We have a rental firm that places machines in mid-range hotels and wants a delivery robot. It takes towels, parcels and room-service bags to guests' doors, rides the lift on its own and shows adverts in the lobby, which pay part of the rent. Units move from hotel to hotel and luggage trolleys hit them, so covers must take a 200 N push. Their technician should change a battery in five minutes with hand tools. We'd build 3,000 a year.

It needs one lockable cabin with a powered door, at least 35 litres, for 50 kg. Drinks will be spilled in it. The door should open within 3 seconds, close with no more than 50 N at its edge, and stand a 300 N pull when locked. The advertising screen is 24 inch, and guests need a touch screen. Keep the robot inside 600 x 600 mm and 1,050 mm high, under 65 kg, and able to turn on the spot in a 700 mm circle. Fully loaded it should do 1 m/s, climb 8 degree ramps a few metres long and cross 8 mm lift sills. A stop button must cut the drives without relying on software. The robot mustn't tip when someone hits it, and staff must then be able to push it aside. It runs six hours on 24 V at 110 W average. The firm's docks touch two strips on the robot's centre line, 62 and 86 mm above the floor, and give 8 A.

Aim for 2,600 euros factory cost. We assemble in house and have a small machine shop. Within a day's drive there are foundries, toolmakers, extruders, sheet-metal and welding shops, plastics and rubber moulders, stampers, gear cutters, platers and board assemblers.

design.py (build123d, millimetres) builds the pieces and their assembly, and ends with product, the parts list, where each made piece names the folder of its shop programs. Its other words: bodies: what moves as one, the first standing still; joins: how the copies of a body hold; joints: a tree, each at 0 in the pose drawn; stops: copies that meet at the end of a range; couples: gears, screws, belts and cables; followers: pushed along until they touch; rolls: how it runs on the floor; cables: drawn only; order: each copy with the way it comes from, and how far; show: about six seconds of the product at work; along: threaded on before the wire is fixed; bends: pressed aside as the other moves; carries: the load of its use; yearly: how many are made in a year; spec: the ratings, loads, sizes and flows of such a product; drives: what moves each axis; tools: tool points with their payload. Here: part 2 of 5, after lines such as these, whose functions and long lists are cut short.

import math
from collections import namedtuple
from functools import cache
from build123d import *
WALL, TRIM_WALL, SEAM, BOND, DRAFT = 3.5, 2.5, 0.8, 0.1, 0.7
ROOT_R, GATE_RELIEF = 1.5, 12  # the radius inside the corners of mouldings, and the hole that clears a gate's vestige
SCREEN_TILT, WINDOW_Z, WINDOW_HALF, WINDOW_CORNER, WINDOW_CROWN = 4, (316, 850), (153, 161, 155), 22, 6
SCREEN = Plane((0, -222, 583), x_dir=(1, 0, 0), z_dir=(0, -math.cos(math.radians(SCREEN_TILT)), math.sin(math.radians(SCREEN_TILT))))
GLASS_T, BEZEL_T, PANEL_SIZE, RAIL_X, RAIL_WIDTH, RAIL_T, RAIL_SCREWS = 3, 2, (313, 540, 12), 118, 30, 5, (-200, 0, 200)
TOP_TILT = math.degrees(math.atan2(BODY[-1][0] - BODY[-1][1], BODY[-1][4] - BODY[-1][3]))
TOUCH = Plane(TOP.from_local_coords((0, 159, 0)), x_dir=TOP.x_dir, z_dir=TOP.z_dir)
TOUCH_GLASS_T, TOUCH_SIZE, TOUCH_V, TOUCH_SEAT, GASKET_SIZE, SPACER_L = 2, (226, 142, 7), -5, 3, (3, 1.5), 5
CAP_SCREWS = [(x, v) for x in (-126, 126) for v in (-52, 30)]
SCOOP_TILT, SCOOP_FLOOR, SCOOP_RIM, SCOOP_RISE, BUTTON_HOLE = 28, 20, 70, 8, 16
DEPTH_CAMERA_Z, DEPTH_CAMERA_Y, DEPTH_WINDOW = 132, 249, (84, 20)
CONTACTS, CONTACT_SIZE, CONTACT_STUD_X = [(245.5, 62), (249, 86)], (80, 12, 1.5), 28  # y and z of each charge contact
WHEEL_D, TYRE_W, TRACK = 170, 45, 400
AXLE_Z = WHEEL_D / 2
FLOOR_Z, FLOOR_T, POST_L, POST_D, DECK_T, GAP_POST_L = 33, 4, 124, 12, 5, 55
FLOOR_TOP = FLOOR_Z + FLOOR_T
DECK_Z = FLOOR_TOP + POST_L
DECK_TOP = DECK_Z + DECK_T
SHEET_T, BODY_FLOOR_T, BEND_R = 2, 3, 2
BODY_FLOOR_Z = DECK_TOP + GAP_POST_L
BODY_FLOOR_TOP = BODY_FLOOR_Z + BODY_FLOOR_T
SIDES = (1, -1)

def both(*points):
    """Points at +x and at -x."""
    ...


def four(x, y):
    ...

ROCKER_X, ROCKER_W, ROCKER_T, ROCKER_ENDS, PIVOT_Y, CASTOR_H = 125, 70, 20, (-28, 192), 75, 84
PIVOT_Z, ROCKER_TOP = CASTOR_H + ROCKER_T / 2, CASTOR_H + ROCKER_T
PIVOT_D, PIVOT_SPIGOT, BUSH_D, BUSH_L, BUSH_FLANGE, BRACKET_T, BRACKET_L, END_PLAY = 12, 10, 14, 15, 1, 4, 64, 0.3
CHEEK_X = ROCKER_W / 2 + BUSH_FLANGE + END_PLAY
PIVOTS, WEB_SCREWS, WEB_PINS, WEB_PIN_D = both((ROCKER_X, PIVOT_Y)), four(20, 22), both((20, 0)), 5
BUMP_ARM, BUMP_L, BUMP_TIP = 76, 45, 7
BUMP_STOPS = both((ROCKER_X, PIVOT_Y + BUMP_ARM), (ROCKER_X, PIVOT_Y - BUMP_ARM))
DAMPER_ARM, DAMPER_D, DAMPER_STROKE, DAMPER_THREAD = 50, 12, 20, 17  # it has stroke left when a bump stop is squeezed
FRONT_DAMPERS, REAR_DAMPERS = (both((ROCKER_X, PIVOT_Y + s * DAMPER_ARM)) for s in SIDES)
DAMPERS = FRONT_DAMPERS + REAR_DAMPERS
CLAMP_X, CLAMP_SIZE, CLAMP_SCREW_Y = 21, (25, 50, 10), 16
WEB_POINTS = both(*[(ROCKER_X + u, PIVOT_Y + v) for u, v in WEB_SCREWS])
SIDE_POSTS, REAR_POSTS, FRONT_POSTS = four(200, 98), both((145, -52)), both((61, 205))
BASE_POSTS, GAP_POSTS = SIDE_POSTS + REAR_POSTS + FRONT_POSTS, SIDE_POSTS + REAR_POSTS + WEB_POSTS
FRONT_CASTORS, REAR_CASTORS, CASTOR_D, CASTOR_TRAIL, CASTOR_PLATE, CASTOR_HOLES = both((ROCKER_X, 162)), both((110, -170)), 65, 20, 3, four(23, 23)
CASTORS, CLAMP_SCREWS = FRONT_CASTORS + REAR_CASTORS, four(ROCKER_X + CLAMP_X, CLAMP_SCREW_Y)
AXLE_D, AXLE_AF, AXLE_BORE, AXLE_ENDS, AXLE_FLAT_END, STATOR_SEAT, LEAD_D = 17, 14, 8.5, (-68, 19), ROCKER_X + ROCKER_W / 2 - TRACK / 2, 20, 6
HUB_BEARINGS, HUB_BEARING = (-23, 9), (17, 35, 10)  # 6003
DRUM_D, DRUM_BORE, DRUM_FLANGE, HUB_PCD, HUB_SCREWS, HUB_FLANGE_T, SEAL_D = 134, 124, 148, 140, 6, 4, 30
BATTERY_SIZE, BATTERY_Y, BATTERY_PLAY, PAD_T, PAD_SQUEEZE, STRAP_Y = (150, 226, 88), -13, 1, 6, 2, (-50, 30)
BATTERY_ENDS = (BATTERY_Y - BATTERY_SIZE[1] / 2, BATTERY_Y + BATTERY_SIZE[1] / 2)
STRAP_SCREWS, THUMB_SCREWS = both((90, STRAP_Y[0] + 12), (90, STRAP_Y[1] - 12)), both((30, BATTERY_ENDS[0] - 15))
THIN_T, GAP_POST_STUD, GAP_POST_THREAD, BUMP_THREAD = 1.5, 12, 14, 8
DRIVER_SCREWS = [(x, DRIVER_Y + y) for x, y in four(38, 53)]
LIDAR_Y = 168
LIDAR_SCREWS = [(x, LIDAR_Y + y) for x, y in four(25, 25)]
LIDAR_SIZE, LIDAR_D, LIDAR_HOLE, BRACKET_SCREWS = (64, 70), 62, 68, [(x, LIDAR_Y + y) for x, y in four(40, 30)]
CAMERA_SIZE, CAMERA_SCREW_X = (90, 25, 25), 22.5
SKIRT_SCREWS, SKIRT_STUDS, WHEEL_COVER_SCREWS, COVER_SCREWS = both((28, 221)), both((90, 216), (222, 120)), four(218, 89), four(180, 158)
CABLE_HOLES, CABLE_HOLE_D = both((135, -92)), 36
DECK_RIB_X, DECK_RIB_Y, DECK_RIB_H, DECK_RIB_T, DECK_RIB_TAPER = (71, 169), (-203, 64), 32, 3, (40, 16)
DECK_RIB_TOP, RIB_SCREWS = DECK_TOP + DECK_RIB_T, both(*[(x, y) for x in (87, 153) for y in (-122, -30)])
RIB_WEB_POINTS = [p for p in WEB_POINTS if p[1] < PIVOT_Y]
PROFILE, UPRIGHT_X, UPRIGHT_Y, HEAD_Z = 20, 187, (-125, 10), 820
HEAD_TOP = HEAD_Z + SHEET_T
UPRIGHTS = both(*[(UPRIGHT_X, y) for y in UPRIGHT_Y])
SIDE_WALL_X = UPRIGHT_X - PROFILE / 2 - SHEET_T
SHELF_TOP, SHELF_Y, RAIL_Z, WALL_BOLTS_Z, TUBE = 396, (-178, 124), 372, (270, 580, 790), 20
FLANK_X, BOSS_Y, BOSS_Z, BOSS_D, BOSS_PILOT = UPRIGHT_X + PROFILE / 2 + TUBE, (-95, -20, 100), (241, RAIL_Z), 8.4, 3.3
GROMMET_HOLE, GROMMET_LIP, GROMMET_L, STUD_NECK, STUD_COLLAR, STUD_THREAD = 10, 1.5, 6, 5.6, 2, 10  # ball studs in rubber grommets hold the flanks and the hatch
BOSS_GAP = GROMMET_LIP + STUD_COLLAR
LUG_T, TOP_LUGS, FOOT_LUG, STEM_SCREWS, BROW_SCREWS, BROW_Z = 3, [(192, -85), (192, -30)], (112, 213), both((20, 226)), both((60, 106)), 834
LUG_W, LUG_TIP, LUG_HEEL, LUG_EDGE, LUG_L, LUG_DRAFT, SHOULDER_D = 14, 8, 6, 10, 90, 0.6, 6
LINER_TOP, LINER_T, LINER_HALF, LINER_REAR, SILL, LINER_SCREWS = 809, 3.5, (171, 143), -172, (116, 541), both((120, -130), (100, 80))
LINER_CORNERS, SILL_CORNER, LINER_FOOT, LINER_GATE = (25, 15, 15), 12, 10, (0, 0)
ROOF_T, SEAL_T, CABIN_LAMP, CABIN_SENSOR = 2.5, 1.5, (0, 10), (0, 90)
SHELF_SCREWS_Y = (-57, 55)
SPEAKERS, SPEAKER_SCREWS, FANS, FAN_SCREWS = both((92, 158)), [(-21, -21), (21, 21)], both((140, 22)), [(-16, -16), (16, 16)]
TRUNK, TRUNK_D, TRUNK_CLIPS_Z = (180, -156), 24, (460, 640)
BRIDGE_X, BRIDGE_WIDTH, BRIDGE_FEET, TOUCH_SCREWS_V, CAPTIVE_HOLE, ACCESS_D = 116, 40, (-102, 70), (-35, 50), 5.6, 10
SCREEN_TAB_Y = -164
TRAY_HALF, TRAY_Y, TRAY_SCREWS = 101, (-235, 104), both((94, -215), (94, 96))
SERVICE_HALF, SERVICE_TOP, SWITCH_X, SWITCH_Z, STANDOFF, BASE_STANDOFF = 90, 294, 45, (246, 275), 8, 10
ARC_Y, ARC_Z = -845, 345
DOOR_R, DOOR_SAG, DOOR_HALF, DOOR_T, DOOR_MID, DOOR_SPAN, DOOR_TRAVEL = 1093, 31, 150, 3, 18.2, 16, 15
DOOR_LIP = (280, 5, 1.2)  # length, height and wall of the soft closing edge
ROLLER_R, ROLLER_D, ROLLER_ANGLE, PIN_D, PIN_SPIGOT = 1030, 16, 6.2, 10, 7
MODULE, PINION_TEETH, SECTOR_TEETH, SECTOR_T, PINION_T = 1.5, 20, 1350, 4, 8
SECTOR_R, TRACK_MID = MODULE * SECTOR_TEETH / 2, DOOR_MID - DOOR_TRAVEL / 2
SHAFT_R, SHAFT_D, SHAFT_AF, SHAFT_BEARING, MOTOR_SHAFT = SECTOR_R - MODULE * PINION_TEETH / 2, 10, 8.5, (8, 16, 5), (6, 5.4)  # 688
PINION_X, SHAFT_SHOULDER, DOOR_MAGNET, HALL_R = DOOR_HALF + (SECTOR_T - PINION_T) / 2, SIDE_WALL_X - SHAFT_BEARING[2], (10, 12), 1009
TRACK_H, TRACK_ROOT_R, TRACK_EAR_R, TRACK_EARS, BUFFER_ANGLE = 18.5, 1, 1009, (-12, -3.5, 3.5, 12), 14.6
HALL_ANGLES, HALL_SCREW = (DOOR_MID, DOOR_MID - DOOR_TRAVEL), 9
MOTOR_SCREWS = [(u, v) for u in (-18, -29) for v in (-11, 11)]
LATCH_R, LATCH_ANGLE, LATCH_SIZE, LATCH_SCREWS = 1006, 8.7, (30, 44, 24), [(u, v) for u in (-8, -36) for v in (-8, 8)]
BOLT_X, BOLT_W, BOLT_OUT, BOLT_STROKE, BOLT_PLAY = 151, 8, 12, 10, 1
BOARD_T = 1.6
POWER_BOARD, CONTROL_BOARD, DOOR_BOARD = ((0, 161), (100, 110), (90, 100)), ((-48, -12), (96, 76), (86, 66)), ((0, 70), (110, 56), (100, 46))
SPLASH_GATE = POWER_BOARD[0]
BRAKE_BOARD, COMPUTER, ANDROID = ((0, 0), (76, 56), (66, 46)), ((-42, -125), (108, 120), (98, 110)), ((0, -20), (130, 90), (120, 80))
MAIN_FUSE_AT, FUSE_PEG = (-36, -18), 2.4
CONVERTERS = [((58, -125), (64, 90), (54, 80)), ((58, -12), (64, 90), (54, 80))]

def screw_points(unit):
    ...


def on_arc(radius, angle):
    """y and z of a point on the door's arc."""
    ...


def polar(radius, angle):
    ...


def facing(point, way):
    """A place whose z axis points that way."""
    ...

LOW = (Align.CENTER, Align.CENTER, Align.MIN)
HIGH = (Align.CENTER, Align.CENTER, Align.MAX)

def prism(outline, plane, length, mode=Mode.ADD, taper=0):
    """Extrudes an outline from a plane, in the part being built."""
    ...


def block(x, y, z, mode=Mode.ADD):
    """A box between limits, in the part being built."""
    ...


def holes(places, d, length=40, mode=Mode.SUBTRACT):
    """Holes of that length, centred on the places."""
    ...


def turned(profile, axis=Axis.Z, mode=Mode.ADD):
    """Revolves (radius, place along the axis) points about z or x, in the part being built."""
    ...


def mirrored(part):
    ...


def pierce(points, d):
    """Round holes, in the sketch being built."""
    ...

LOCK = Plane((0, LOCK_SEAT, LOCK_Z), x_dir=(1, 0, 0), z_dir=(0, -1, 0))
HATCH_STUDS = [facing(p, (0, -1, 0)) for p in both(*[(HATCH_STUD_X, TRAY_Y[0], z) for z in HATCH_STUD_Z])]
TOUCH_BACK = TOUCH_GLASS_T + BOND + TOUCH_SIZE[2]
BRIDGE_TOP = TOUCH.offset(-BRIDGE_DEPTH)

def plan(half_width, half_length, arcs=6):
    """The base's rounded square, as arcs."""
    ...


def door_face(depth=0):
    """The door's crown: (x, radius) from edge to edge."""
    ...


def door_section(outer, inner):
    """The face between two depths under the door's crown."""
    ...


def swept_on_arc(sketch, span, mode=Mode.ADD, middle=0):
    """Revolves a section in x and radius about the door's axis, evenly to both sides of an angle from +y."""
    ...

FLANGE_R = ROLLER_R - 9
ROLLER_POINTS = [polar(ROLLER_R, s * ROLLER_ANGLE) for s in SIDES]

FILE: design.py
def make_door():
    inside, x = door_face(DOOR_T), DOOR_HALF - DOOR_T
    with BuildPart() as door:
        with BuildSketch(mode=Mode.PRIVATE) as section:
            add(door_section(0, DOOR_T))
            for s in SIDES:  # flanges for the sectors
                Polygon(*[(s * u, r) for u, r in ((x, FLANGE_R), (DOOR_HALF, FLANGE_R), (DOOR_HALF, inside[0][1] + 1), (x - 0.4, inside[0][1] + 2.5))][::s], align=None)
                fillet(section.vertices().sort_by_distance((s * (x - 0.4), inside[0][1] + 1, 0))[0], ROOT_R)
        swept_on_arc(section.sketch, DOOR_SPAN)
        holes([facing((s * DOOR_HALF, *p), (1, 0, 0)) for s in SIDES for p in ROLLER_POINTS], 4.5, 10)
    return door.part


def make_door_lip():
    """Soft edge trim over the closing edge; it lies behind the surround when the door is shut"""
    length, height, wall = DOOR_LIP
    span = 2 * math.degrees(height / DOOR_R)
    with BuildPart() as lip:
        swept_on_arc(door_section(-wall, DOOR_T + wall), span, middle=DOOR_SPAN / 2)
        swept_on_arc(door_section(-0.05, DOOR_T + 0.05), DOOR_SPAN + 0.005, Mode.SUBTRACT)
        block((-length / 2, length / 2), (0, 2 * DOOR_R), (0, DOOR_R), Mode.INTERSECT)
    return lip.part


# ==== Sheet metal
CLINCH_HOLE = {3: 4.2, 4: 5.4, 5: 6.4}


def bend_radius(t):
    return max(BEND_R, t) if t <= 3 else 1.5 * t


def bent(points, t=SHEET_T):
    """The section of a bent strip. One face runs through the points, and the metal lies to their left."""
    corners = [Vector(p) for p in points]
    ways = [(b - a).normalized() for a, b in zip(corners, corners[1:])]
    turns = list(zip([ways[0], *ways], [*ways, ways[-1]]))
    other = [p + Vector(-(a + b).Y, (a + b).X) * (t / (1 + a.dot(b))) for p, (a, b) in zip(corners, turns)]
    inner = bend_radius(t)
    with BuildSketch() as section:
        Polygon(*[(p.X, p.Y) for p in corners + other[::-1]], align=None)
        for p, q, (a, b) in list(zip(corners, other, turns))[1:-1]:
            for corner, radius in zip((p, q), (inner + t, inner) if a.cross(b).Z > 0 else (inner, inner + t)):
                fillet(section.vertices().sort_by_distance(corner)[0], radius)
    return section.sketch


def relieve(points, heading):
    """Notches where lugs thicken, in the sketch being built."""
    with Locations(*[Pos(*p) * Rot(0, 0, heading) * Pos(0, LUG_EDGE) for p in points]):
        Rectangle(LUG_W + 5, LUG_L, align=(Align.CENTER, Align.MIN), mode=Mode.SUBTRACT)


def grille(points, bar):
    """Openings for 40 mm fans, too narrow for a finger, in the sketch being built."""
    with BuildSketch(mode=Mode.PRIVATE) as opening:
        Circle(18.5)
        with GridLocations(10, 0, 3, 1):
            Rectangle(bar, 40, mode=Mode.SUBTRACT)
    with Locations(*points):
        add(opening.sketch, mode=Mode.SUBTRACT)


def around(centres, points):
    return [(x + u, y + v) for x, y in centres for u, v in points]


def both_ends(points):
    return [(x, s * y) for s in SIDES for x, y in points]


def across(points):
    """Places for holes along x."""
    return [facing(p, (1, 0, 0)) for p in points]


def make_floor_plate():
    with BuildPart() as plate:
        with BuildSketch(Plane.XY.offset(FLOOR_Z)) as outline:
            add(plan(232, 231))
            for x, y in CASTORS:  # room for the castor to swivel
                sx, sy = math.copysign(1, x), math.copysign(1, y)
                with Locations((x + 70 * sx, y + 70 * sy)):
                    RectangleRounded(252, 252, 56, mode=Mode.SUBTRACT)
            pierce(around(FRONT_CASTORS, [(0, -8)]), 112)  # and to swing back with its rocker
            with Locations(*both((TRACK / 2 + 19, 0))):
                RectangleRounded(100, 164, 8, mode=Mode.SUBTRACT)
            pierce(BASE_POSTS, 6.6)
            pierce(CLAMP_SCREWS, 14)  # a wheel is unclamped from below
            pierce(both_ends(SKIRT_SCREWS) + WHEEL_COVER_SCREWS + STRAP_SCREWS + THUMB_SCREWS, 4)
            pierce(screw_points(POWER_BOARD), CLINCH_HOLE[3])
            pierce([SPLASH_GATE], GATE_RELIEF)
        extrude(amount=FLOOR_T)
    return plate.part


def make_deck():
    with BuildPart() as deck:
        with BuildSketch(Plane.XY.offset(DECK_Z)):
            add(plan(243, 248))
            with Locations(*both((TRACK / 2 + 19, 0))):
                RectangleRounded(100, 126, 6, mode=Mode.SUBTRACT)
            with Locations((0, LIDAR_Y)):  # the lidar drops out with its bracket
                RectangleRounded(LIDAR_SIZE[0] + 3, LIDAR_SIZE[1] + 5, 6, mode=Mode.SUBTRACT)
            pierce(BASE_POSTS + WEB_POINTS + BUMP_STOPS, 6.6)
            pierce(around(PIVOTS, WEB_PINS), WEB_PIN_D)
            for s in SIDES:
                relieve([(x, s * y) for x, y in SKIRT_STUDS], 90 - 90 * s)
            pierce(around(REAR_CASTORS, CASTOR_HOLES), 5.5)
            pierce(RIB_SCREWS, CLINCH_HOLE[5])
            pierce(DAMPERS, DAMPER_D + 0.3)
            pierce(both_ends(SKIRT_STUDS) + COVER_SCREWS + BRACKET_SCREWS + DRIVER_SCREWS, 4)
            pierce(screw_points(BRAKE_BOARD), CLINCH_HOLE[3])
            pierce(CABLE_HOLES, CABLE_HOLE_D)
            pierce([(0, 78)], 70)  # air from the fans
        extrude(amount=DECK_T)
    return deck.part


@cache
def make_right_deck_rib():
    (inner, outer), (rear, front), (run_out, drop), top = DECK_RIB_X, DECK_RIB_Y, DECK_RIB_TAPER, DECK_TOP + DECK_RIB_H
    with BuildPart() as rib:
        prism(bent([(inner, top), (inner, DECK_TOP), (outer, DECK_TOP), (outer, top)], DECK_RIB_T), Plane.XZ.offset(-front), front - rear)
        with BuildSketch(Plane.YZ):
            Polygon((rear, DECK_TOP), (front, DECK_TOP), (front, top - drop), (front - run_out, top), (rear + run_out, top), (rear, top - drop), align=None)
        extrude(amount=outer, mode=Mode.INTERSECT)
        for points, d in ((around(REAR_CASTORS, CASTOR_HOLES) + RIB_SCREWS, 5.5), (RIB_WEB_POINTS, 6.6), (REAR_DAMPERS, DAMPER_D + 0.5),
                          (REAR_POSTS + BUMP_STOPS, 14), (CABLE_HOLES, CABLE_HOLE_D + 6)):
            holes([(*p, DECK_TOP) for p in points], d, 3 * DECK_RIB_T)
    return rib.part


def make_left_deck_rib():
    return mirrored(make_right_deck_rib())


@cache
def bracket_blank():
    """A U that hangs from the deck, with the pivot's axis along x through the origin."""
    top, nose = DECK_Z - BRACKET_T - PIVOT_Z, 14
    with BuildPart() as bracket:
        prism(bent([(-CHEEK_X, -nose), (-CHEEK_X, top), (CHEEK_X, top), (CHEEK_X, -nose)], BRACKET_T), Plane.XZ.offset(-BRACKET_L / 2), BRACKET_L)
        with BuildSketch(Plane.YZ) as cheek:
            half = [(nose - 3, -nose), (BRACKET_L / 2, top - 14), (BRACKET_L / 2, top + BRACKET_T)]
            Polygon(*half, *[(-y, z) for y, z in half[::-1]], align=None)
            fillet(cheek.vertices().group_by(Axis.Y)[0], 10)
        extrude(amount=2 * CHEEK_X, both=True, mode=Mode.INTERSECT)
        holes([(*p, top) for p in WEB_SCREWS], 6, 3 * BRACKET_T)
        holes([(*p, top) for p in WEB_PINS], WEB_PIN_D, 3 * BRACKET_T)
    return bracket.part


def make_rocker_bracket():
    with BuildPart() as bracket:
        add(bracket_blank())
        for s, d in zip(SIDES, (PIVOT_D, PIVOT_SPIGOT)):
            holes(across([(s * CHEEK_X, 0, 0)]), d, 3 * BRACKET_T)
    return bracket.part


STRAP_Z = FLOOR_TOP + BATTERY_SIZE[2] + PAD_T - PAD_SQUEEZE


def make_battery_strap():
    """The pack slides under it from the rear, up to the hook on its tongue."""
    x, foot, (rear, front), end = BATTERY_SIZE[0] / 2 + BATTERY_PLAY, STRAP_SCREWS[0][0] + 9, STRAP_Y, BATTERY_ENDS[1]
    with BuildPart() as strap:
        prism(bent([(-foot, FLOOR_TOP), (-x, FLOOR_TOP), (-x, STRAP_Z), (x, STRAP_Z), (x, FLOOR_TOP), (foot, FLOOR_TOP)]), Plane.XZ.offset(-front), front - rear)
        prism(bent([(front, STRAP_Z), (end, STRAP_Z), (end, STRAP_Z - 22)]), Plane.YZ.offset(-25), 50)
        holes([(*p, FLOOR_TOP) for p in STRAP_SCREWS], 4.5, 6)
    return strap.part


def make_battery_stop():
    end, half = BATTERY_ENDS[0], THUMB_SCREWS[0][0] + 12
    with BuildPart() as stop:
        prism(bent([(THUMB_SCREWS[0][1] - 10, FLOOR_TOP), (end, FLOOR_TOP), (end, FLOOR_TOP + 22)]), Plane.YZ.offset(-half), 2 * half)
        holes([(*p, FLOOR_TOP) for p in THUMB_SCREWS], 5, 6)
    return stop.part


CAMERA_BACK = DEPTH_CAMERA_Y - CAMERA_SIZE[1]
CAMERA_SCREWS = both((CAMERA_SCREW_X, CAMERA_BACK - SHEET_T, DEPTH_CAMERA_Z))


def make_sensor_bracket():
    """Lidar and depth camera keep their calibration on it."""
    with BuildPart() as bracket:
        prism(bent([(CAMERA_BACK, DEPTH_CAMERA_Z - 10), (CAMERA_BACK, DECK_Z), (LIDAR_Y - 38, DECK_Z)]), Plane.YZ.offset(-47), 94)
        holes([(*p, DECK_Z) for p in BRACKET_SCREWS + LIDAR_SCREWS], 4.5, 6)
        holes([facing(p, (0, 1, 0)) for p in CAMERA_SCREWS], 3.4, 6)
    return bracket.part


def make_charge_contact():
    with BuildPart() as contact:
        with BuildSketch():
            SlotOverall(*CONTACT_SIZE[:2])
            pierce(both((CONTACT_STUD_X, 0)), 3)
        extrude(amount=CONTACT_SIZE[2])
    return contact.part


def screen_y(z, depth):
    """y of the plane that lies depth behind the display's face."""
    return SCREEN.origin.Y + (z - SCREEN.origin.Z) * math.tan(math.radians(SCREEN_TILT)) + depth / math.cos(math.radians(SCREEN_TILT))


PANEL_BACK = GLASS_T + BEZEL_T + PANEL_SIZE[2]
FLANGE_Y = (-135, 112)


def make_body_floor():
    x, (y0, y1) = FLANK_X - 7, FLANGE_Y
    with BuildPart() as floor:
        with BuildSketch(Plane.XY.offset(BODY_FLOOR_Z)):
            with BuildLine():
                Polyline((0, -244), (102, -244), (137, -236))
                ThreePointArc((137, -236), (191, -200), (x, y0 - 12))
                Line((x, y0 - 12), (x, y1 + 10))
                ThreePointArc((x, y1 + 10), (185, 176), (135, 217))
                ThreePointArc((135, 217), (70, 236), (0, 241))
                mirror(about=Plane.YZ)
            make_face()
            relieve(STEM_SCREWS, 0)
            for s, point in zip(SIDES, both(FOOT_LUG)):
                relieve([point], -90 * s)
            pierce(GAP_POSTS, 6.6)
            pierce(UPRIGHTS, 5.5)
            pierce(STEM_SCREWS, CLINCH_HOLE[4])
            pierce(both(FOOT_LUG), 4)
            pierce(around(SPEAKERS, SPEAKER_SCREWS) + around(FANS, FAN_SCREWS) + TRAY_SCREWS, 3)
            pierce(CABLE_HOLES, CABLE_HOLE_D)
            grille(FANS, BODY_FLOOR_T)
            pierce(around(SPEAKERS, [(0, 0)] + [polar(14, 60 * k) for k in range(6)]), 10)
            with Locations(*both((RAIL_X, screen_y(BODY_FLOOR_Z + BODY_FLOOR_T / 2, PANEL_BACK + RAIL_T / 2)))):
                Rectangle(RAIL_WIDTH + 1, RAIL_T + 0.8, mode=Mode.SUBTRACT)
        extrude(amount=BODY_FLOOR_T)
        top = BOSS_Z[0] + 11
        prism(bent([(-FLANK_X, top), (-FLANK_X, BODY_FLOOR_Z), (-x, BODY_FLOOR_Z)], BODY_FLOOR_T), Plane.XZ.offset(-y1), y1 - y0)
        prism(bent([(x, BODY_FLOOR_Z), (FLANK_X, BODY_FLOOR_Z), (FLANK_X, top)], BODY_FLOOR_T), Plane.XZ.offset(-y1), y1 - y0)
        holes(across(both(*[(FLANK_X, y, BOSS_Z[0]) for y in BOSS_Y])), GROMMET_HOLE, 8)
    return floor.part


def make_shelf():
    x, (y0, y1), z, zone = SIDE_WALL_X, SHELF_Y, SHELF_TOP, BEND_R + SHEET_T + 2
    with BuildPart() as shelf:
        prism(bent([(x, RAIL_Z - 14), (x, z), (-x, z), (-x, RAIL_Z - 14)]), Plane.XZ.offset(zone - y1), y1 - y0 - 2 * zone)
        prism(bent([(y1, z - 26), (y1, z), (y0, z), (y0, z - 26)]), Plane.YZ.offset(zone - x), 2 * (x - zone))
        holes([(*p, z) for p in LINER_SCREWS], CLINCH_HOLE[4], 6)
        holes([(*LINER_GATE, z)], GATE_RELIEF, 6)
        holes(across(both(*[(x, y, RAIL_Z) for y in UPRIGHT_Y + SHELF_SCREWS_Y])), CLINCH_HOLE[5], 6)
    return shelf.part


SHAFT_AT = on_arc(SHAFT_R, TRACK_MID)
EAR_POINTS = [on_arc(TRACK_EAR_R, TRACK_MID + a) for a in TRACK_EARS]
MOTOR_POINTS = around([SHAFT_AT], MOTOR_SCREWS)
HALL_POINTS = [p for a in HALL_ANGLES for p in around([on_arc(HALL_R, a)], [polar(s * HALL_SCREW, a + 90) for s in SIDES])]
LATCH = Pos(SIDE_WALL_X, *on_arc(LATCH_R, LATCH_ANGLE)) * Rot(LATCH_ANGLE, 0, 0)
LATCH_POINTS = [tuple((LATCH * Pos(0, *p)).position)[1:] for p in LATCH_SCREWS]


def make_side_wall():
    rear, edge = UPRIGHT_Y[0] - PROFILE / 2, ROLLER_R + 11
    low, high = on_arc(edge, -5), on_arc(edge, 26.5)
    with BuildPart() as wall:
        with BuildSketch(Plane.YZ) as outline:
            with BuildLine():
                ThreePointArc(low, on_arc(edge, TRACK_MID), high)
                Polyline(high, (rear, high[1]), (rear, low[1]), low)
            make_face()
            fillet(outline.vertices(), 5)
            for y, z, w, h in ((-57, 312, 104, 66), (-57, 485, 104, 160), (-57, 685, 104, 190), (82, 312, 104, 66), (66, 436, 74, 60)):
                with Locations((y, z)):
                    RectangleRounded(w, h, 12, mode=Mode.SUBTRACT)
            pierce([(y, z) for y in UPRIGHT_Y for z in WALL_BOLTS_Z], CLINCH_HOLE[5])
            pierce([(y, RAIL_Z) for y in UPRIGHT_Y + SHELF_SCREWS_Y], 5.5)
            pierce([SHAFT_AT], 13)  # its rim stops the bearing's outer ring
            pierce(EAR_POINTS, CLINCH_HOLE[4])
            pierce(MOTOR_POINTS + HALL_POINTS + LATCH_POINTS, 3.4)
        extrude(amount=SHEET_T)
    return wall.part


BRIDGE_SCREWS = both(*[(BRIDGE_X, y) for y in BRIDGE_FEET])
HEAD_NUTS = both(*TOP_LUGS, (RAIL_X, SCREEN_TAB_Y)) + BRIDGE_SCREWS
BRIDGE_HOLE_X = CAP_SCREWS[-1][0] - BRIDGE_X
TOUCH_SCREWS = both(*[(BRIDGE_X - BRIDGE_HOLE_X, v) for v in TOUCH_SCREWS_V])
TOUCHSCREEN = Plane(TOUCH.from_local_coords((0, TOUCH_V, -TOUCH_BACK)), x_dir=TOUCH.x_dir, z_dir=TOUCH.z_dir)


def touch_access(z):
    """Where a driver from the cabin to the touchscreen's screws passes that height."""
    return [(p.X, p.Y - (p.Z - z) * math.tan(math.radians(TOP_TILT))) for p in map(TOUCHSCREEN.from_local_coords, TOUCH_SCREWS)]


def make_head_plate():
    half = [(186, -175), (201, -160), (201, 32), (150, 94), (105, 117), (40, 129)]
    with BuildPart() as plate:
        with BuildSketch(Plane.XY.offset(HEAD_Z)) as outline:
            Polygon(*half, *[(-x, y) for x, y in half[::-1]], align=None)
            fillet(outline.vertices(), 15)
            pierce(UPRIGHTS, 5.5)
            pierce(HEAD_NUTS, CLINCH_HOLE[4])
            pierce(screw_points(ANDROID), CLINCH_HOLE[3])
            pierce(BROW_SCREWS, 7.1)
            pierce([TRUNK], TRUNK_D)
            pierce(touch_access(HEAD_Z + SHEET_T / 2), ACCESS_D)
        extrude(amount=SHEET_T)
    return plate.part


def make_head_bridge():
    rear, front = BRIDGE_TOP.from_local_coords((0, -76, 0)), BRIDGE_TOP.from_local_coords((0, 68, 0))
    foot = HEAD_TOP + SHEET_T
    with BuildPart() as bridge:
        prism(bent([(BRIDGE_FEET[1] + 9, foot), (front.Y, foot), (front.Y, front.Z), (rear.Y, rear.Z), (rear.Y, foot), (BRIDGE_FEET[0] - 9, foot)]), Plane.YZ.offset(-BRIDGE_WIDTH / 2), BRIDGE_WIDTH)
        holes([(0, y, HEAD_TOP) for y in BRIDGE_FEET], 5, 6)
        holes([BRIDGE_TOP.location * Pos(*p) for p in both(*[(BRIDGE_HOLE_X, v) for _, v in CAP_SCREWS[:2]])], CLINCH_HOLE[4], 6)
        holes([BRIDGE_TOP.location * Pos(*p) for p in both(*[(BRIDGE_HOLE_X, TOUCH_V + v) for v in TOUCH_SCREWS_V])], CAPTIVE_HOLE, 6)
    return bridge.part


def make_display_rail():
    foot, top = BODY_FLOOR_Z - 0.3, HEAD_TOP + RAIL_T
    with BuildPart() as rail:
        prism(bent([(SCREEN_TAB_Y + 9, top), (screen_y(top, PANEL_BACK), top), (screen_y(foot, PANEL_BACK), foot)], RAIL_T), Plane.YZ.offset(-RAIL_WIDTH / 2), RAIL_WIDTH)
        holes([(0, SCREEN_TAB_Y, top)], 5, 12)
        holes([SCREEN.location * Pos(0, v, -PANEL_BACK) for v in RAIL_SCREWS], 5, 12)
    return rail.part


def make_display_bezel():
    with BuildPart() as bezel:
        with BuildSketch():
            RectangleRounded(330, 552, 14)
            RectangleRounded(299, 522, 12, mode=Mode.SUBTRACT)
        extrude(amount=-BEZEL_T)
    return bezel.part


TRAY_UNITS = [COMPUTER, CONTROL_BOARD, DOOR_BOARD, *CONVERTERS]
TRAY_STANDOFFS = [p for unit in TRAY_UNITS for p in screw_points(unit)]
PANEL_SWITCHES = [p for z in SWITCH_Z for p in both((SWITCH_X, TRAY_Y[0], z))]


def make_electronics_tray():
    """It is screwed down and cabled while the frame is open. Its upright end is the service panel behind the hatch."""
    (rear, front), root = TRAY_Y, TRAY_Y[0] + 6
    with BuildPart() as tray:
        with BuildSketch(Plane.XY.offset(BODY_FLOOR_TOP)):
            with Locations((0, (root + front) / 2)):
                RectangleRounded(2 * TRAY_HALF, front - root, 5)
            pierce(TRAY_STANDOFFS, CLINCH_HOLE[3])
            pierce(TRAY_SCREWS, 4)
        extrude(amount=THIN_T)
        prism(bent([(rear, SERVICE_TOP), (rear, BODY_FLOOR_TOP), (root, BODY_FLOOR_TOP)], THIN_T), Plane.YZ.offset(-SERVICE_HALF), 2 * SERVICE_HALF)
        holes(HATCH_STUDS, GROMMET_HOLE, 6)
        holes([facing(p, (0, 1, 0)) for p in PANEL_SWITCHES], BUTTON_HOLE + 0.2, 6)
        with BuildSketch(LOCK):  # the lock's cam passes here when it lies level
            with Locations((9, 0)):
                RectangleRounded(34, 14, 2)
        extrude(amount=-25, mode=Mode.SUBTRACT)
    return tray.part


# ==== Profiles, turned and milled pieces
UPRIGHT_L, PEDESTAL_L, END_THREAD = HEAD_Z - BODY_FLOOR_TOP, DECK_Z - CASTOR_H, 18


def end_threads(points, d, length):
    """Tapped holes in both ends of a piece that stands on z = 0."""
    holes([(*p, z) for p in points for z in (0, length)], d, 2 * END_THREAD)


def upright_section():
    with BuildSketch() as section:
        RectangleRounded(PROFILE, PROFILE, 1.5)
        with PolarLocations(0, 2, 90):  # solid along x, where the bolts pass
            Polygon((3.9, -2.6), (6.8, -5.5), (8.2, -5.5), (8.2, -3.1), (11, -3.1), (11, 3.1), (8.2, 3.1), (8.2, 5.5), (6.8, 5.5), (3.9, 2.6), align=None, mode=Mode.SUBTRACT)
        Circle(2.1, mode=Mode.SUBTRACT)
    return section.sketch


UPRIGHT_CROSS_HOLES = [z - BODY_FLOOR_TOP for z in (*WALL_BOLTS_Z, RAIL_Z)]


def make_upright():
    with BuildPart() as upright:
        prism(upright_section(), Plane.XY, UPRIGHT_L)
        end_threads([(0, 0)], 5, UPRIGHT_L)
        holes(across([(0, 0, z) for z in UPRIGHT_CROSS_HOLES]), 5.2, 30)
    return upright.part


def pedestal_section():
    with BuildSketch() as void:
        Rectangle(51, 51)
        with Locations(*CASTOR_HOLES):
            RectangleRounded(10, 10, 4, mode=Mode.SUBTRACT)
    with BuildSketch() as section:
        RectangleRounded(56, 56, 5)
        add(void.sketch, mode=Mode.SUBTRACT)
        pierce(CASTOR_HOLES, 4.2)
    return section.sketch


def make_castor_pedestal():
    with BuildPart() as pedestal:
        prism(pedestal_section(), Plane.XY, PEDESTAL_L)
        end_threads(CASTOR_HOLES, 5, PEDESTAL_L)
    return pedestal.part


TUBE_WALL, RAIL_ACCESS = 2, 11


def make_side_rail():
    """Its screws pass the outer wall by wide holes and bear on the inner one, at -x. The outer wall takes the flank's grommets."""
    x = TUBE / 2
    with BuildPart() as rail:
        with BuildSketch(Plane.XZ.offset(-FLANGE_Y[1])):
            Rectangle(TUBE, TUBE)
            Rectangle(TUBE - 2 * TUBE_WALL, TUBE - 2 * TUBE_WALL, mode=Mode.SUBTRACT)
        extrude(amount=FLANGE_Y[1] - FLANGE_Y[0] + 4)
        holes(across([(x, y, 0) for y in UPRIGHT_Y]), RAIL_ACCESS, 8)
        holes(across([(-x, y, 0) for y in UPRIGHT_Y]), 5.2, 8)
        holes(across([(x, y, 0) for y in BOSS_Y]), GROMMET_HOLE, 8)
    return rail.part


POST_DRILL, POST_CHAMFER = 23, 0.5
TAPPED_END = [(0, POST_DRILL + 2.5 / math.tan(math.radians(59))), (2.5, POST_DRILL), (2.5, END_THREAD), (3, END_THREAD), (3, 0)]  # M6

def make_base_post():
    r, c = POST_D / 2, POST_CHAMFER
    end = [*TAPPED_END, (r - c, 0), (r, c)]
    with BuildPart() as bar:
        turned(end + [(x, POST_L - z) for x, z in end[::-1]])
    return bar.part


PIVOT_SHOULDER = BRACKET_T - 0.5  # the spigot ends inside the cheek, so that the washer draws the shoulder tight
PIVOT_L, PIVOT_R, PIVOT_SPIGOT_R = PIVOT_SHOULDER + 2 * CHEEK_X + BRACKET_T + 0.9, (PIVOT_D - 0.04) / 2, (PIVOT_SPIGOT - 0.04) / 2
PIVOT_PROFILE = [(PIVOT_SPIGOT_R - 0.5, 0), (PIVOT_SPIGOT_R, 0.5), (PIVOT_SPIGOT_R, PIVOT_SHOULDER), (PIVOT_R - 0.3, PIVOT_SHOULDER), (PIVOT_R, PIVOT_SHOULDER + 0.3)]


def make_pivot_pin():
    with BuildPart() as pin:
        turned([*TAPPED_END, *PIVOT_PROFILE, (PIVOT_R, PIVOT_L), (0, PIVOT_L)])
    return pin.part


GROOVE_W, GROOVE_TOP = AXLE_D + 0.1, AXLE_Z + AXLE_AF / 2
ROCKER_THREADS = {6: four(CLAMP_X, CLAMP_SCREW_Y), 5: around([(0, FRONT_CASTORS[0][1])], CASTOR_HOLES)}


def make_rocker():
    """Flat bar with a groove for the axle. It has the clamp's threads at both edges, and so serves either side."""
    x = ROCKER_W / 2
    with BuildPart() as rocker:
        block((-x, x), ROCKER_ENDS, (CASTOR_H, ROCKER_TOP))
        block((-x, x), (-GROOVE_W / 2, GROOVE_W / 2), (CASTOR_H, GROOVE_TOP), Mode.SUBTRACT)
        holes(across([(0, PIVOT_Y, PIVOT_Z)]), BUSH_D, ROCKER_W)
        chamfer(rocker.edges().filter_by(GeomType.CIRCLE), 0.5)
        for d, points in ROCKER_THREADS.items():
            holes([(*p, PIVOT_Z) for p in points], d, ROCKER_T)
    return rocker.part


def make_axle_clamp():
    """It stands off the rocker, so that the screws squeeze the axle's flats."""
    with BuildPart() as clamp:
        Box(*CLAMP_SIZE, align=LOW)
        holes([(0, s * CLAMP_SCREW_Y, 0) for s in SIDES], 6.6)
    return clamp.part


JOURNAL_R, STATOR_R, COLLAR_R = (AXLE_D + 0.004) / 2, (STATOR_SEAT + 0.04) / 2, 11  # k5 for the 6003 bearings, and a press fit
AXLE_PROFILE = [(8, AXLE_ENDS[0]), (JOURNAL_R, AXLE_ENDS[0] + 0.5), (JOURNAL_R, -13), (COLLAR_R, -13), (COLLAR_R, -6), (STATOR_R, -6),
                (STATOR_R, 8.5), (9.5, HUB_BEARINGS[1]), (JOURNAL_R, HUB_BEARINGS[1]), (JOURNAL_R, AXLE_ENDS[1] - 0.5), (8, AXLE_ENDS[1])]
AXLE_BORE_END, STATOR_FLAT, LEAD_SLOT = -1, 9, (-12.5, 3.5, 8)  # the slot: from, to, width


def make_axle():
    with BuildPart() as axle:
        turned([*AXLE_PROFILE, (0, AXLE_ENDS[1]), (0, AXLE_BORE_END + 1.55), (AXLE_BORE / 2, AXLE_BORE_END), (AXLE_BORE / 2, AXLE_ENDS[0])])
        for s in SIDES:
            block((s * AXLE_AF / 2, s * 12), (-10, 10), (AXLE_ENDS[0], AXLE_FLAT_END), Mode.SUBTRACT)
        block((-12, -STATOR_FLAT), (-10, 10), (AXLE_PROFILE[5][1], HUB_BEARINGS[1]), Mode.SUBTRACT)  # it carries the stator's torque
        with BuildSketch(Plane.YZ):  # the lead leaves the bore here on a radius of 18, and is potted
            with Locations((0, sum(LEAD_SLOT[:2]) / 2)):
                SlotOverall(LEAD_SLOT[1] - LEAD_SLOT[0], LEAD_SLOT[2], rotation=90)
        extrude(amount=12, mode=Mode.SUBTRACT)
    return axle.part


HUB_FACE, DRUM_FLANGE_T, MAGNET_HALF = -TYRE_W / 2, 6, 11
HUB_POINTS = [polar(HUB_PCD / 2, 360 * k / HUB_SCREWS) for k in range(HUB_SCREWS)]
SEAT_R, SEAT_END = (HUB_BEARING[1] - 0.014) / 2, HUB_BEARINGS[1] + HUB_BEARING[2] + 0.2  # M7; the end play keeps the screws from preloading the bearings
DRUM_BACK = [(DRUM_D / 2 - 1, TYRE_W / 2), (26, TYRE_W / 2), (22, 25), (0, 25), (0, 21), (13.4, 21), (14.2, 20.3), (14.5, SEAT_END)]
DRUM_WEB = [(21.5, HUB_BEARINGS[1]), (22.2, 17.5), (23.2, 18.5), (58.5, 18.5), (59.5, 17.5), (60, MAGNET_HALF)]


def make_hub_drum():
    r, bore, flange = DRUM_D / 2, DRUM_BORE / 2, DRUM_FLANGE / 2
    with BuildPart() as drum:
        turned([(bore + 0.5, HUB_FACE), (flange, HUB_FACE), (flange, HUB_FACE + DRUM_FLANGE_T), (r, HUB_FACE + DRUM_FLANGE_T), (r, TYRE_W / 2 - 1), *DRUM_BACK,
                (SEAT_R, SEAT_END), (SEAT_R, HUB_BEARINGS[1] + 0.5), (SEAT_R + 0.5, HUB_BEARINGS[1]), *DRUM_WEB, (bore, MAGNET_HALF), (bore, HUB_FACE + 0.5)])
        holes([(*p, HUB_FACE) for p in HUB_POINTS], 4, 2 * DRUM_FLANGE_T)
    return drum.part


SPIGOT_R, SPIGOT_END, COVER_HUB = DRUM_BORE / 2 - 0.02, -20, (-29, HUB_BEARINGS[0] + HUB_BEARING[2])
COVER_BACK = [(21.5, COVER_HUB[0]), (22, HUB_FACE - HUB_FLANGE_T - 0.8), (23, HUB_FACE - HUB_FLANGE_T), (DRUM_FLANGE / 2 - 0.15, HUB_FACE - HUB_FLANGE_T)]
# The encoder's board is centred on the axle's collar. Its ring stands against a shoulder that is turned with the bearing's seat.
STATOR_FACE, ENCODER_FACE, ENCODER_GAP, ENCODER_RING = -9.4, -12.2, 0.6, (44, 56, 3)
ENCODER_BOARD_D = 58  # its rim stands clear in the stator's bore
ENCODER_SHOULDER, ENCODER_SEAT_R = ENCODER_FACE - ENCODER_GAP - ENCODER_RING[2], (ENCODER_RING[0] - 0.05) / 2
COVER_WEB = [(58, SPIGOT_END), (57.7, HUB_FACE + 0.8), (56.8, HUB_FACE), (24.7, HUB_FACE), (23.7, HUB_FACE + 1), (23.5, ENCODER_SHOULDER)]
ENCODER_SEAT = [(ENCODER_SEAT_R, ENCODER_SHOULDER), (ENCODER_SEAT_R, COVER_HUB[1] - 0.4), (ENCODER_SEAT_R - 0.4, COVER_HUB[1])]


def make_hub_cover():
    with BuildPart() as cover:
        turned([(SEAL_D / 2, COVER_HUB[0]), *COVER_BACK, (DRUM_FLANGE / 2, HUB_FACE), (SPIGOT_R, HUB_FACE), (SPIGOT_R, SPIGOT_END - 0.5), (SPIGOT_R - 0.5, SPIGOT_END), *COVER_WEB,
                *ENCODER_SEAT, (SEAT_R + 0.5, COVER_HUB[1]), (SEAT_R, COVER_HUB[1] - 0.5), (SEAT_R, HUB_BEARINGS[0]), (SEAL_D / 2, HUB_BEARINGS[0])])
        holes([(*p, HUB_FACE) for p in HUB_POINTS], 4.5, 10)
    return cover.part


# ==== Cabin and door drive
@cache
def liner_body(depth=0):
    """The tub with its sill: the outside, or the room inside."""
    (wide, narrow), rear, top = (h - depth for h in LINER_HALF), LINER_REAR + depth, LINER_TOP + 10
    half = [(wide, rear), (wide, 15 - 0.4 * depth), (narrow, 43 - 0.4 * depth), (narrow, 270 - depth)]
    y, z = SILL[0] - depth, SILL[1] + depth
    with BuildPart() as body:
        with BuildSketch(Plane.XY.offset(top)) as outline:
            Polygon(*half, *[(-u, v) for u, v in half[::-1]], align=None)
            for corner, radius, inward in zip(half, LINER_CORNERS, (1, 1, -1)):
                fillet([outline.vertices().sort_by_distance((*p, 0))[0] for p in both(corner)], radius - inward * depth)
        extrude(amount=top - SHELF_TOP - depth, dir=(0, 0, -1))
        draft(body.faces().sort_by(Axis.Z)[1:-1], Plane.XY.offset(top), -DRAFT)
        with BuildSketch(Plane.YZ) as step:
            Polygon((y - 2, z - 160), (300, z - 160), (300, z), (y, z), align=None)
            fillet(step.vertices().sort_by_distance((y, z, 0))[0], 3 + depth)
        extrude(amount=200, both=True, mode=Mode.SUBTRACT)
        sides = body.edges().filter_by(lambda edge: abs(edge.center().X) > narrow / 2 and edge.center().Y > y - 3)
        fillet(sides.filter_by_position(Axis.Z, z - 100, z + 1), SILL_CORNER - depth)
        fillet(body.faces().sort_by(Axis.Z)[0].edges(), LINER_FOOT - depth)
    return body.part


@cache
def behind_door():
    """What lies clear behind the door."""
    edge = door_face(DOOR_T + 2.5)
    with BuildPart() as reach:
        with BuildSketch(mode=Mode.PRIVATE) as section:
            with BuildLine():
                Spline(*edge)
                Polyline(edge[-1], (190, 1030), (190, 600), (-190, 600), (-190, 1030), edge[0])
            make_face()
        revolve(section.sketch, Axis.X, 50)
    return Pos(0, ARC_Y, ARC_Z) * reach.part


@cache
def liner_stock():
    with BuildPart() as stock:
        add(behind_door())
        block((-200, 200), (-200, 300), (SHELF_TOP - 5, LINER_TOP), Mode.INTERSECT)
        add(liner_body(LINER_T), mode=Mode.SUBTRACT)
        holes([(*p, SHELF_TOP) for p in LINER_SCREWS], 5, 10)
    return stock.part


def make_cabin_liner():
    with BuildPart() as liner:
        add(liner_stock())
        add(liner_body(), mode=Mode.INTERSECT)
    return liner.part


ROOF_Z = LINER_TOP + BOND
ROOF_PLUGS = touch_access(ROOF_Z + ROOF_T / 2)


def make_cabin_roof():
    """It is sealed on to the liner, and a rim sets it there."""
    with BuildPart() as rim:
        block((-200, 200), (-200, 90), (ROOF_Z - 3, ROOF_Z))
        add(liner_body(LINER_T + 0.3), mode=Mode.INTERSECT)
        add(liner_body(LINER_T + 2), mode=Mode.SUBTRACT)
    with BuildPart() as roof:
        block((-200, 200), (-200, 300), (ROOF_Z, ROOF_Z + ROOF_T))
        add(liner_body(), mode=Mode.INTERSECT)
        add(behind_door(), mode=Mode.INTERSECT)
        add(rim.part)
        holes([(*p, ROOF_Z) for p in (CABIN_LAMP, CABIN_SENSOR)], 6, 10)  # for their leads; lamp and sensor cover them
        holes([(*p, ROOF_Z) for p in ROOF_PLUGS], ACCESS_D, 10)
    return roof.part


PRESSURE_ANGLE, BACKLASH, DEDENDUM = 20, 0.5, 1.45 * MODULE  # 0.68 of room in the mesh, where the door floats 0.4 on its rollers


def make_sector():
    """A piece of an internal gear of 1350 teeth, whose flanks are straight at that size. Its plain tail stands on the latch's bolt."""
    pitch, slope, back = 360 / SECTOR_TEETH, math.tan(math.radians(PRESSURE_ANGLE)), ROLLER_R + 16
    half = math.pi * MODULE / 4 - BACKLASH / 4
    tooth = [(SECTOR_R + h, s * (half + h * slope)) for h, s in ((DEDENDUM, -1), (-MODULE, -1), (-MODULE, 1), (DEDENDUM, 1))]
    teeth = [polar(r, k * pitch + math.degrees(u / r)) for k in range(-33, 33) for r, u in tooth][2:]
    end, tail, tip = 32.4 * pitch, LATCH_ANGLE - DOOR_MID + math.degrees((BOLT_W / 2 + BOLT_PLAY) / SECTOR_R), SECTOR_R - MODULE
    with BuildPart() as sector:
        with BuildSketch(Plane.YZ):
            with BuildLine():
                Polyline(polar(back, tail), polar(tip, tail), *teeth, polar(back, end))
                ThreePointArc(polar(back, end), (back, 0), polar(back, tail))
            make_face()
            pierce(ROLLER_POINTS, PIN_SPIGOT + 0.1)
            pierce([(ROLLER_R, 0)], DOOR_MAGNET[0] + 0.2)
        extrude(amount=SECTOR_T / 2, both=True)
    return sector.part


def d_section(d, flat):
    with BuildSketch() as section:
        Circle(d / 2)
        with Locations((0, flat - d / 2)):
            Rectangle(d, d, align=(Align.CENTER, Align.MIN), mode=Mode.SUBTRACT)
    return section.sketch


def make_pinion():
    pitch_r, angle = MODULE * PINION_TEETH / 2, math.radians(PRESSURE_ANGLE)
    base, tip, root = pitch_r * math.cos(angle), pitch_r + MODULE, pitch_r - DEDENDUM
    involute = lambda r: math.tan(math.acos(base / r)) - math.acos(base / r)
    half = lambda r: math.degrees((math.pi * MODULE / 4 - BACKLASH / 4) / pitch_r + involute(pitch_r) - involute(r))
    flank = [(root, half(base)), *[(r, half(r)) for r in (base, pitch_r, tip)]]
    face, hub_end = PINION_T / 2, PINION_X + PINION_T / 2 - SHAFT_SHOULDER + 0.6
    with BuildPart() as pinion:
        with BuildSketch(Plane.YZ):
            with BuildLine():
                for k in range(PINION_TEETH):
                    middle = (k + 0.5) * 360 / PINION_TEETH
                    up, down = ([polar(r, middle + s * a) for r, a in flank] for s in (-1, 1))
                    for side in (up, down):
                        Line(*side[:2])
                        ThreePointArc(*side[1:])
                    Line(up[-1], down[-1])
                    Line(down[0], polar(root, middle + 360 / PINION_TEETH - flank[0][1]))
            make_face()
            add(d_section(SHAFT_D - 0.08, SHAFT_AF - 0.08), mode=Mode.SUBTRACT)
        extrude(amount=face, both=True)
        for s in SIDES:  # cored out to a web
            turned([(7.4, s * face), (7.7, s * 1.4), (10.2, s * 1.4), (10.5, s * face)], Axis.X, Mode.SUBTRACT)
        turned([(5.1, -face), (7.4, -face), (7.2, hub_end), (5.3, hub_end)], Axis.X)  # the hub reaches the bearing, so it stays in mesh
    return pinion.part


SHAFT_ENDS = (-SHAFT_SHOULDER - SHAFT_BEARING[2] - 0.5, 196)
SHAFT_STEP, MOTOR_FLAT_X = SHAFT_SHOULDER + SHAFT_BEARING[2] + 0.5, SIDE_WALL_X + 1
SHAFT_PROFILE = [(3.6, SHAFT_ENDS[0]), (4, SHAFT_ENDS[0] + 0.4), (4, -SHAFT_SHOULDER), (4.6, -SHAFT_SHOULDER), (5, 0.4 - SHAFT_SHOULDER),
                 (5, SHAFT_SHOULDER - 0.4), (4.6, SHAFT_SHOULDER), (4, SHAFT_SHOULDER), (4, SHAFT_STEP - 0.4), (3.6, SHAFT_STEP),
                 (2.98, SHAFT_STEP), (2.98, SHAFT_ENDS[1] - 0.4), (2.58, SHAFT_ENDS[1])]


def make_door_shaft():
    with BuildPart() as shaft:
        turned([(0, SHAFT_ENDS[0]), *SHAFT_PROFILE, (0, SHAFT_ENDS[1])], Axis.X)
        for s in SIDES:
            block((s * PINION_X, s * SHAFT_SHOULDER), (-6, 6), (SHAFT_AF - SHAFT_D / 2, 6), Mode.SUBTRACT)
        block((MOTOR_FLAT_X, SHAFT_ENDS[1]), (-4, 4), (MOTOR_SHAFT[1] - MOTOR_SHAFT[0] / 2, 4), Mode.SUBTRACT)
    return shaft.part


TRACK_T, TRACK_SPAN, TRACK_BOSS, TRACK_BORE, BUFFER_POINTS = 3, 30.4, SHAFT_BEARING[2] + 0.5, SHAFT_BEARING[1] - 0.03, [polar(ROLLER_R, s * BUFFER_ANGLE) for s in SIDES]


def make_track():
    """It lies against the side wall at x = 0. It carries the shaft's bearing, so the mesh has one centre distance."""
    groove, lean = ROLLER_D / 2 + 0.05, 0.2
    ears = [polar(TRACK_EAR_R, a) for a in TRACK_EARS]
    with BuildPart() as track:
        for inner, span, mode in ((False, TRACK_SPAN, Mode.ADD), (True, TRACK_SPAN - 0.3, Mode.SUBTRACT)):
            x, root, tip = (-TRACK_T, groove, groove + lean) if inner else (0, groove + TRACK_T + 0.1, groove + TRACK_T - lean)
            with BuildSketch(mode=Mode.PRIVATE) as section:
                Polygon((x, ROLLER_R - root), (x, ROLLER_R + root), (-TRACK_H, ROLLER_R + tip), (-TRACK_H, ROLLER_R - tip), align=None)
            swept_on_arc(section.sketch, span, mode)
        draft(track.faces().filter_by(GeomType.PLANE).filter_by(lambda face: abs(face.normal_at().X) < 0.01), Plane.YZ, -DRAFT)
        in_groove = track.edges().filter_by(lambda edge: abs(math.hypot((edge @ 0.5).Y, (edge @ 0.5).Z) - ROLLER_R) < groove + 1)
        fillet(in_groove.filter_by_position(Axis.X, 1 - TRACK_H, 0.1 - TRACK_T), TRACK_ROOT_R)
        with BuildSketch(Plane.YZ):
            for (radius, angle), width in [((TRACK_EAR_R, a), 15) for a in TRACK_EARS] + [((SHAFT_R, 0), 24)]:
                with Locations(Pos(*polar(radius, angle)) * Rot(0, 0, angle)):
                    Circle(width / 2)
                    Rectangle(ROLLER_R - groove - 1 - radius, width, align=(Align.MIN, Align.CENTER))
            pierce(ears[1:-1], 4.5)
            for k in (0, -1):  # slots at the ends take up shrinkage and warmth
                with Locations(ears[k]):
                    SlotOverall(8, 4.5, rotation=90 + TRACK_EARS[k] / 2, mode=Mode.SUBTRACT)
        extrude(amount=-TRACK_T)
        with Locations(facing((0, SHAFT_R, 0), (-1, 0, 0))):
            Cone(11.4, 11.2, TRACK_BOSS, align=LOW)
        holes(across([(0, SHAFT_R, 0)]), TRACK_BORE, 20)
        with Locations(*[facing((-1, *p), (-1, 0, 0)) for p in BUFFER_POINTS]):
            Cone(2, 1.85, 12, align=LOW)
    return track.part


def make_buffer():
    """Its broken edges clear the corners of the track's groove."""
    r, length = ROLLER_D / 2 - 0.2, 10
    return revolved([(1.75, 0), (r - 1, 0), (r, 1), (r, length - 1), (r - 1, length), (1.75, length)])


ROLLER_L = 12
ROLLER_PROFILE = [(PIN_D / 2 + 0.1, 0), (10, 0), (10, 1.5), (ROLLER_D / 2, 1.5), (ROLLER_D / 2 - 0.12, ROLLER_L), (PIN_D / 2 + 0.22, ROLLER_L)]


def make_roller():
    with BuildPart() as roller:
        turned(ROLLER_PROFILE)
    return roller.part


PIN_ENDS = (0.2 - SECTOR_T, ROLLER_L + 1.8)
PIN_PROFILE = [(PIN_SPIGOT / 2 - 0.3, PIN_ENDS[0]), (PIN_SPIGOT / 2, PIN_ENDS[0] + 0.3), (PIN_SPIGOT / 2, 0), (PIN_D / 2 - 0.3, 0), (PIN_D / 2, 0.3),
               (PIN_D / 2, ROLLER_L + 0.3), (6, ROLLER_L + 0.3), (6, PIN_ENDS[1])]


def make_roller_pin():
    with BuildPart() as pin:
        turned([(2, PIN_ENDS[0]), *PIN_PROFILE, (2, PIN_ENDS[1])])
    return pin.part


# ==== Circuit boards
def board(unit):
    _, size, pitch = unit
    with BuildPart() as laminate:
        with BuildSketch():
            RectangleRounded(*size, 3)
            pierce(four(pitch[0] / 2, pitch[1] / 2), 3.2)
        extrude(amount=BOARD_T)
    return laminate.part


def make_power_board():
    with BuildPart() as laminate:
        add(board(POWER_BOARD))
        holes([MAIN_FUSE_AT], FUSE_PEG, 10)  # for the peg of the fuse holder
    return laminate.part


def make_brake_board():
    return board(BRAKE_BOARD)


def make_control_board():
    return board(CONTROL_BOARD)


def make_door_board():
    return board(DOOR_BOARD)


def ring(inner, outer, z0, z1):
    with BuildPart() as part:
        turned([(inner / 2, z0), (outer / 2, z0), (outer / 2, z1), (inner / 2, z1)])
    return part.part


def revolved(profile):
    with BuildPart() as part:
        turned(profile)
    return part.part


def socket_screw(d, length, head, key, floor, top):
    with BuildPart() as screw:
        turned([(0, -length), (0.4 * d, -length), (d / 2, 0.1 * d - length), (d / 2, 0), *head, (0, top)])
        with BuildSketch(Plane.XY.offset(floor)):
            RegularPolygon(key / 2, 6, major_radius=False)
        extrude(amount=top, mode=Mode.SUBTRACT)
    return screw.part


@cache
def make_button_screw(d, length):
    """ISO 7380"""
    r, h, key = {3: (2.85, 1.65, 2), 4: (3.8, 2.2, 2.5), 5: (4.75, 2.75, 3), 6: (5.25, 3.3, 4)}[d]
    return socket_screw(d, length, [(r, 0), (r, 0.15 * h), (0.9 * r, 0.4 * h), (0.66 * r, 0.78 * h), (0.42 * r, h)], key, 0.35 * h, h)


def make_clamp_screw():
    """ISO 4762 M6x30"""
    return socket_screw(6, 30, [(5, 0), (5, 5.4), (4.5, 6)], 5, 2.7, 6)


def make_cap_screw():
    """ISO 10642 M4x16"""
    with BuildPart() as screw:
        turned([(0, -16), (1.6, -16), (2, -15.6), (2, -2.48), (4.48, 0), (0, 0)])
        with BuildSketch():
            RegularPolygon(1.25, 6, major_radius=False)
        extrude(amount=-1.8, mode=Mode.SUBTRACT)
    return screw.part


def make_shoulder_screw():
    top = LUG_T + 0.1
    return socket_screw(4, 5, [(SHOULDER_D / 2, 0), (SHOULDER_D / 2, top), (4.5, top), (5, top + 0.5), (5, top + 2.5)], 2.5, top + 0.5, top + 2.5)


def make_thumb_screw():
    return revolved([(0, -6), (1.6, -6), (2, -5.6), (2, 0), (4, 0), (4, 6), (8, 6), (8, 9.5), (0, 9.5)])


def make_ball_stud():
    """z = 0 is the panel's face: its thread goes up into the cover's boss, its ball down through the grommet."""
    neck, end, tip = STUD_NECK / 2, GROMMET_LIP - GROMMET_L, BOSS_GAP + STUD_THREAD
    with BuildPart() as stud:
        turned([(0, end - 5), (1.5, end - 5), (3, end - 3.3), (3.5, end - 1.7), (3.3, end - 0.7), (neck, end), (neck, GROMMET_LIP), (2.1, BOSS_GAP), (2.1, tip - 2.5), (0.6, tip), (0, tip)])
        with BuildSketch(Plane.XY.offset(GROMMET_LIP)):
            RegularPolygon(4, 6, major_radius=False)
        extrude(amount=STUD_COLLAR)
    return stud.part


def make_stud_grommet(t):
    """For a panel t thick, whose face is z = 0."""
    r, bore, end = GROMMET_HOLE / 2, STUD_NECK / 2, GROMMET_LIP - GROMMET_L
    return revolved([(bore, end), (r + 0.3, end), (r + 1, -t), (r, -t), (r, 0), (r + 1.5, 0), (r + 1.5, GROMMET_LIP), (bore + 0.7, GROMMET_LIP), (bore, 0)])


SPACER_STUD, SPACER_THREAD, CAPTIVE_THREAD = 4.5, 4, 3.3


def make_touchscreen_screw():
    """Captive screw, drawn tight, in its self-clinching sleeve; a spring holds it back in the sleeve until it is driven. z = 0 is the sheet's near face."""
    shank, tip = CAPTIVE_HOLE / 2, -SHEET_T - CAPTIVE_THREAD
    with BuildPart() as screw:
        turned([(0, tip), (1.2, tip), (1.5, tip + 0.3), (1.5, -0.9), (shank, -0.9), (shank, 0), (5.3, 0), (5.3, 7), (4.3, 8), (0, 8)])
        with BuildSketch(Plane.XY.offset(8)):
            RegularPolygon(1.25, 6, major_radius=False)
        extrude(amount=-2.5, mode=Mode.SUBTRACT)
    return screw.part


def make_touchscreen_spacer():
    with BuildPart() as spacer:
        with BuildSketch():
            RegularPolygon(2.75, 6, major_radius=False)
        extrude(amount=-SPACER_L)
        Cylinder(1.5, SPACER_STUD, align=LOW)
        holes([(0, 0, -SPACER_L)], 3, 2 * SPACER_THREAD)
    return spacer.part


def make_roof_plug():
    r = ACCESS_D / 2
    return revolved([(0, -1.2), (r + 1.5, -1.2), (r + 2.5, 0), (r, 0), (r, ROOF_T), (r + 0.8, ROOF_T), (r - 0.5, ROOF_T + 2), (r - 1.8, ROOF_T + 2), (r - 1.8, 0.5), (0, 0.5)])


@cache
def make_clinch_nut(d):
    r, shank = {4: 3.95, 5: 4.35}[d], CLINCH_HOLE[d] / 2
    return revolved([(d / 2, -0.9), (shank, -0.9), (shank, 0), (r, 0), (r, 2), (d / 2, 2)])


def make_outer_ring(size, bore):
    _, outer, width = size
    return revolved([(bore / 2, 0), (outer / 2 - 0.3, 0), (outer / 2, 0.3), (outer / 2, width - 0.3), (outer / 2 - 0.3, width), (bore / 2, width)])


def make_shaft_seal():
    """17 x 30 x 5, with its lip inward and its rubber rim oversize."""
    return revolved([(AXLE_D / 2, 3), (10, 0), (SEAL_D / 2 + 0.1, 0), (SEAL_D / 2 + 0.1, 5), (13.5, 5), (13.5, 1.5), (11, 1.5), (10.5, 4.5), (AXLE_D / 2, 4)])


def hex_nut(d, flats, height):
    with BuildPart() as nut:
        with BuildSketch():
            RegularPolygon(flats / 2, 6, major_radius=False)
            Circle(d / 2, mode=Mode.SUBTRACT)
        extrude(amount=height)
    return nut.part


def make_gap_post():
    with BuildPart() as standoff:
        with BuildSketch():
            RegularPolygon(5, 6, major_radius=False)
        extrude(amount=GAP_POST_L)
        Cylinder(3, GAP_POST_STUD, align=HIGH)
        holes([(0, 0, GAP_POST_L)], 6, 2 * GAP_POST_THREAD)
    return standoff.part


def make_bush():
    r = (BUSH_D + 0.05) / 2  # oversize, for an H7 bore
    return revolved([(PIVOT_D / 2, BUSH_FLANGE), (10, BUSH_FLANGE), (10, 0), (r, 0), (r, BUSH_FLANGE + 0.5 - BUSH_L), (r - 0.3, BUSH_FLANGE - BUSH_L), (PIVOT_D / 2, BUSH_FLANGE - BUSH_L)])


def make_bump_stop():
    return revolved([(3, 0), (10, 0), (10, 8 - BUMP_L), (BUMP_TIP, -BUMP_L), (0, -BUMP_L), (0, -BUMP_THREAD), (3, -BUMP_THREAD)])


DAMPER_L, DAMPER_BORE, DAMPER_ROD, DAMPER_GUIDE, PISTON_L = 37, 8, 4, 8, 6


def make_damper():
    """Its collar bears under the deck at z = 0."""
    r, bore, rod, floor = DAMPER_D / 2, DAMPER_BORE / 2 + 0.05, DAMPER_ROD / 2 + 0.05, DAMPER_GUIDE - DAMPER_L
    roof = floor + PISTON_L + DAMPER_STROKE
    with BuildPart() as body:
        turned([(rod, -DAMPER_L), (r, -DAMPER_L), (r, DAMPER_THREAD - 0.6), (r - 0.6, DAMPER_THREAD), (0, DAMPER_THREAD), (0, roof), (bore, roof), (bore, floor), (rod, floor)])
        with BuildSketch():
            RegularPolygon(8, 6, major_radius=False)
        extrude(amount=-5)
    return body.part


def make_damper_plunger():
    """At half stroke. A light spring in the damper keeps its cap on the rocker."""
    bore, rod, tip, piston = DAMPER_BORE / 2, DAMPER_ROD / 2, ROCKER_TOP - DECK_Z, DAMPER_GUIDE - DAMPER_L + DAMPER_STROKE / 2
    with BuildPart() as plunger:
        turned([(0, tip), (5, tip), (5, tip + 8), (rod, tip + 8), (rod, piston), (bore, piston), (bore, piston + PISTON_L), (0, piston + PISTON_L)])
        fillet(plunger.faces().sort_by(Axis.Z)[0].edges(), 3)
    return plunger.part
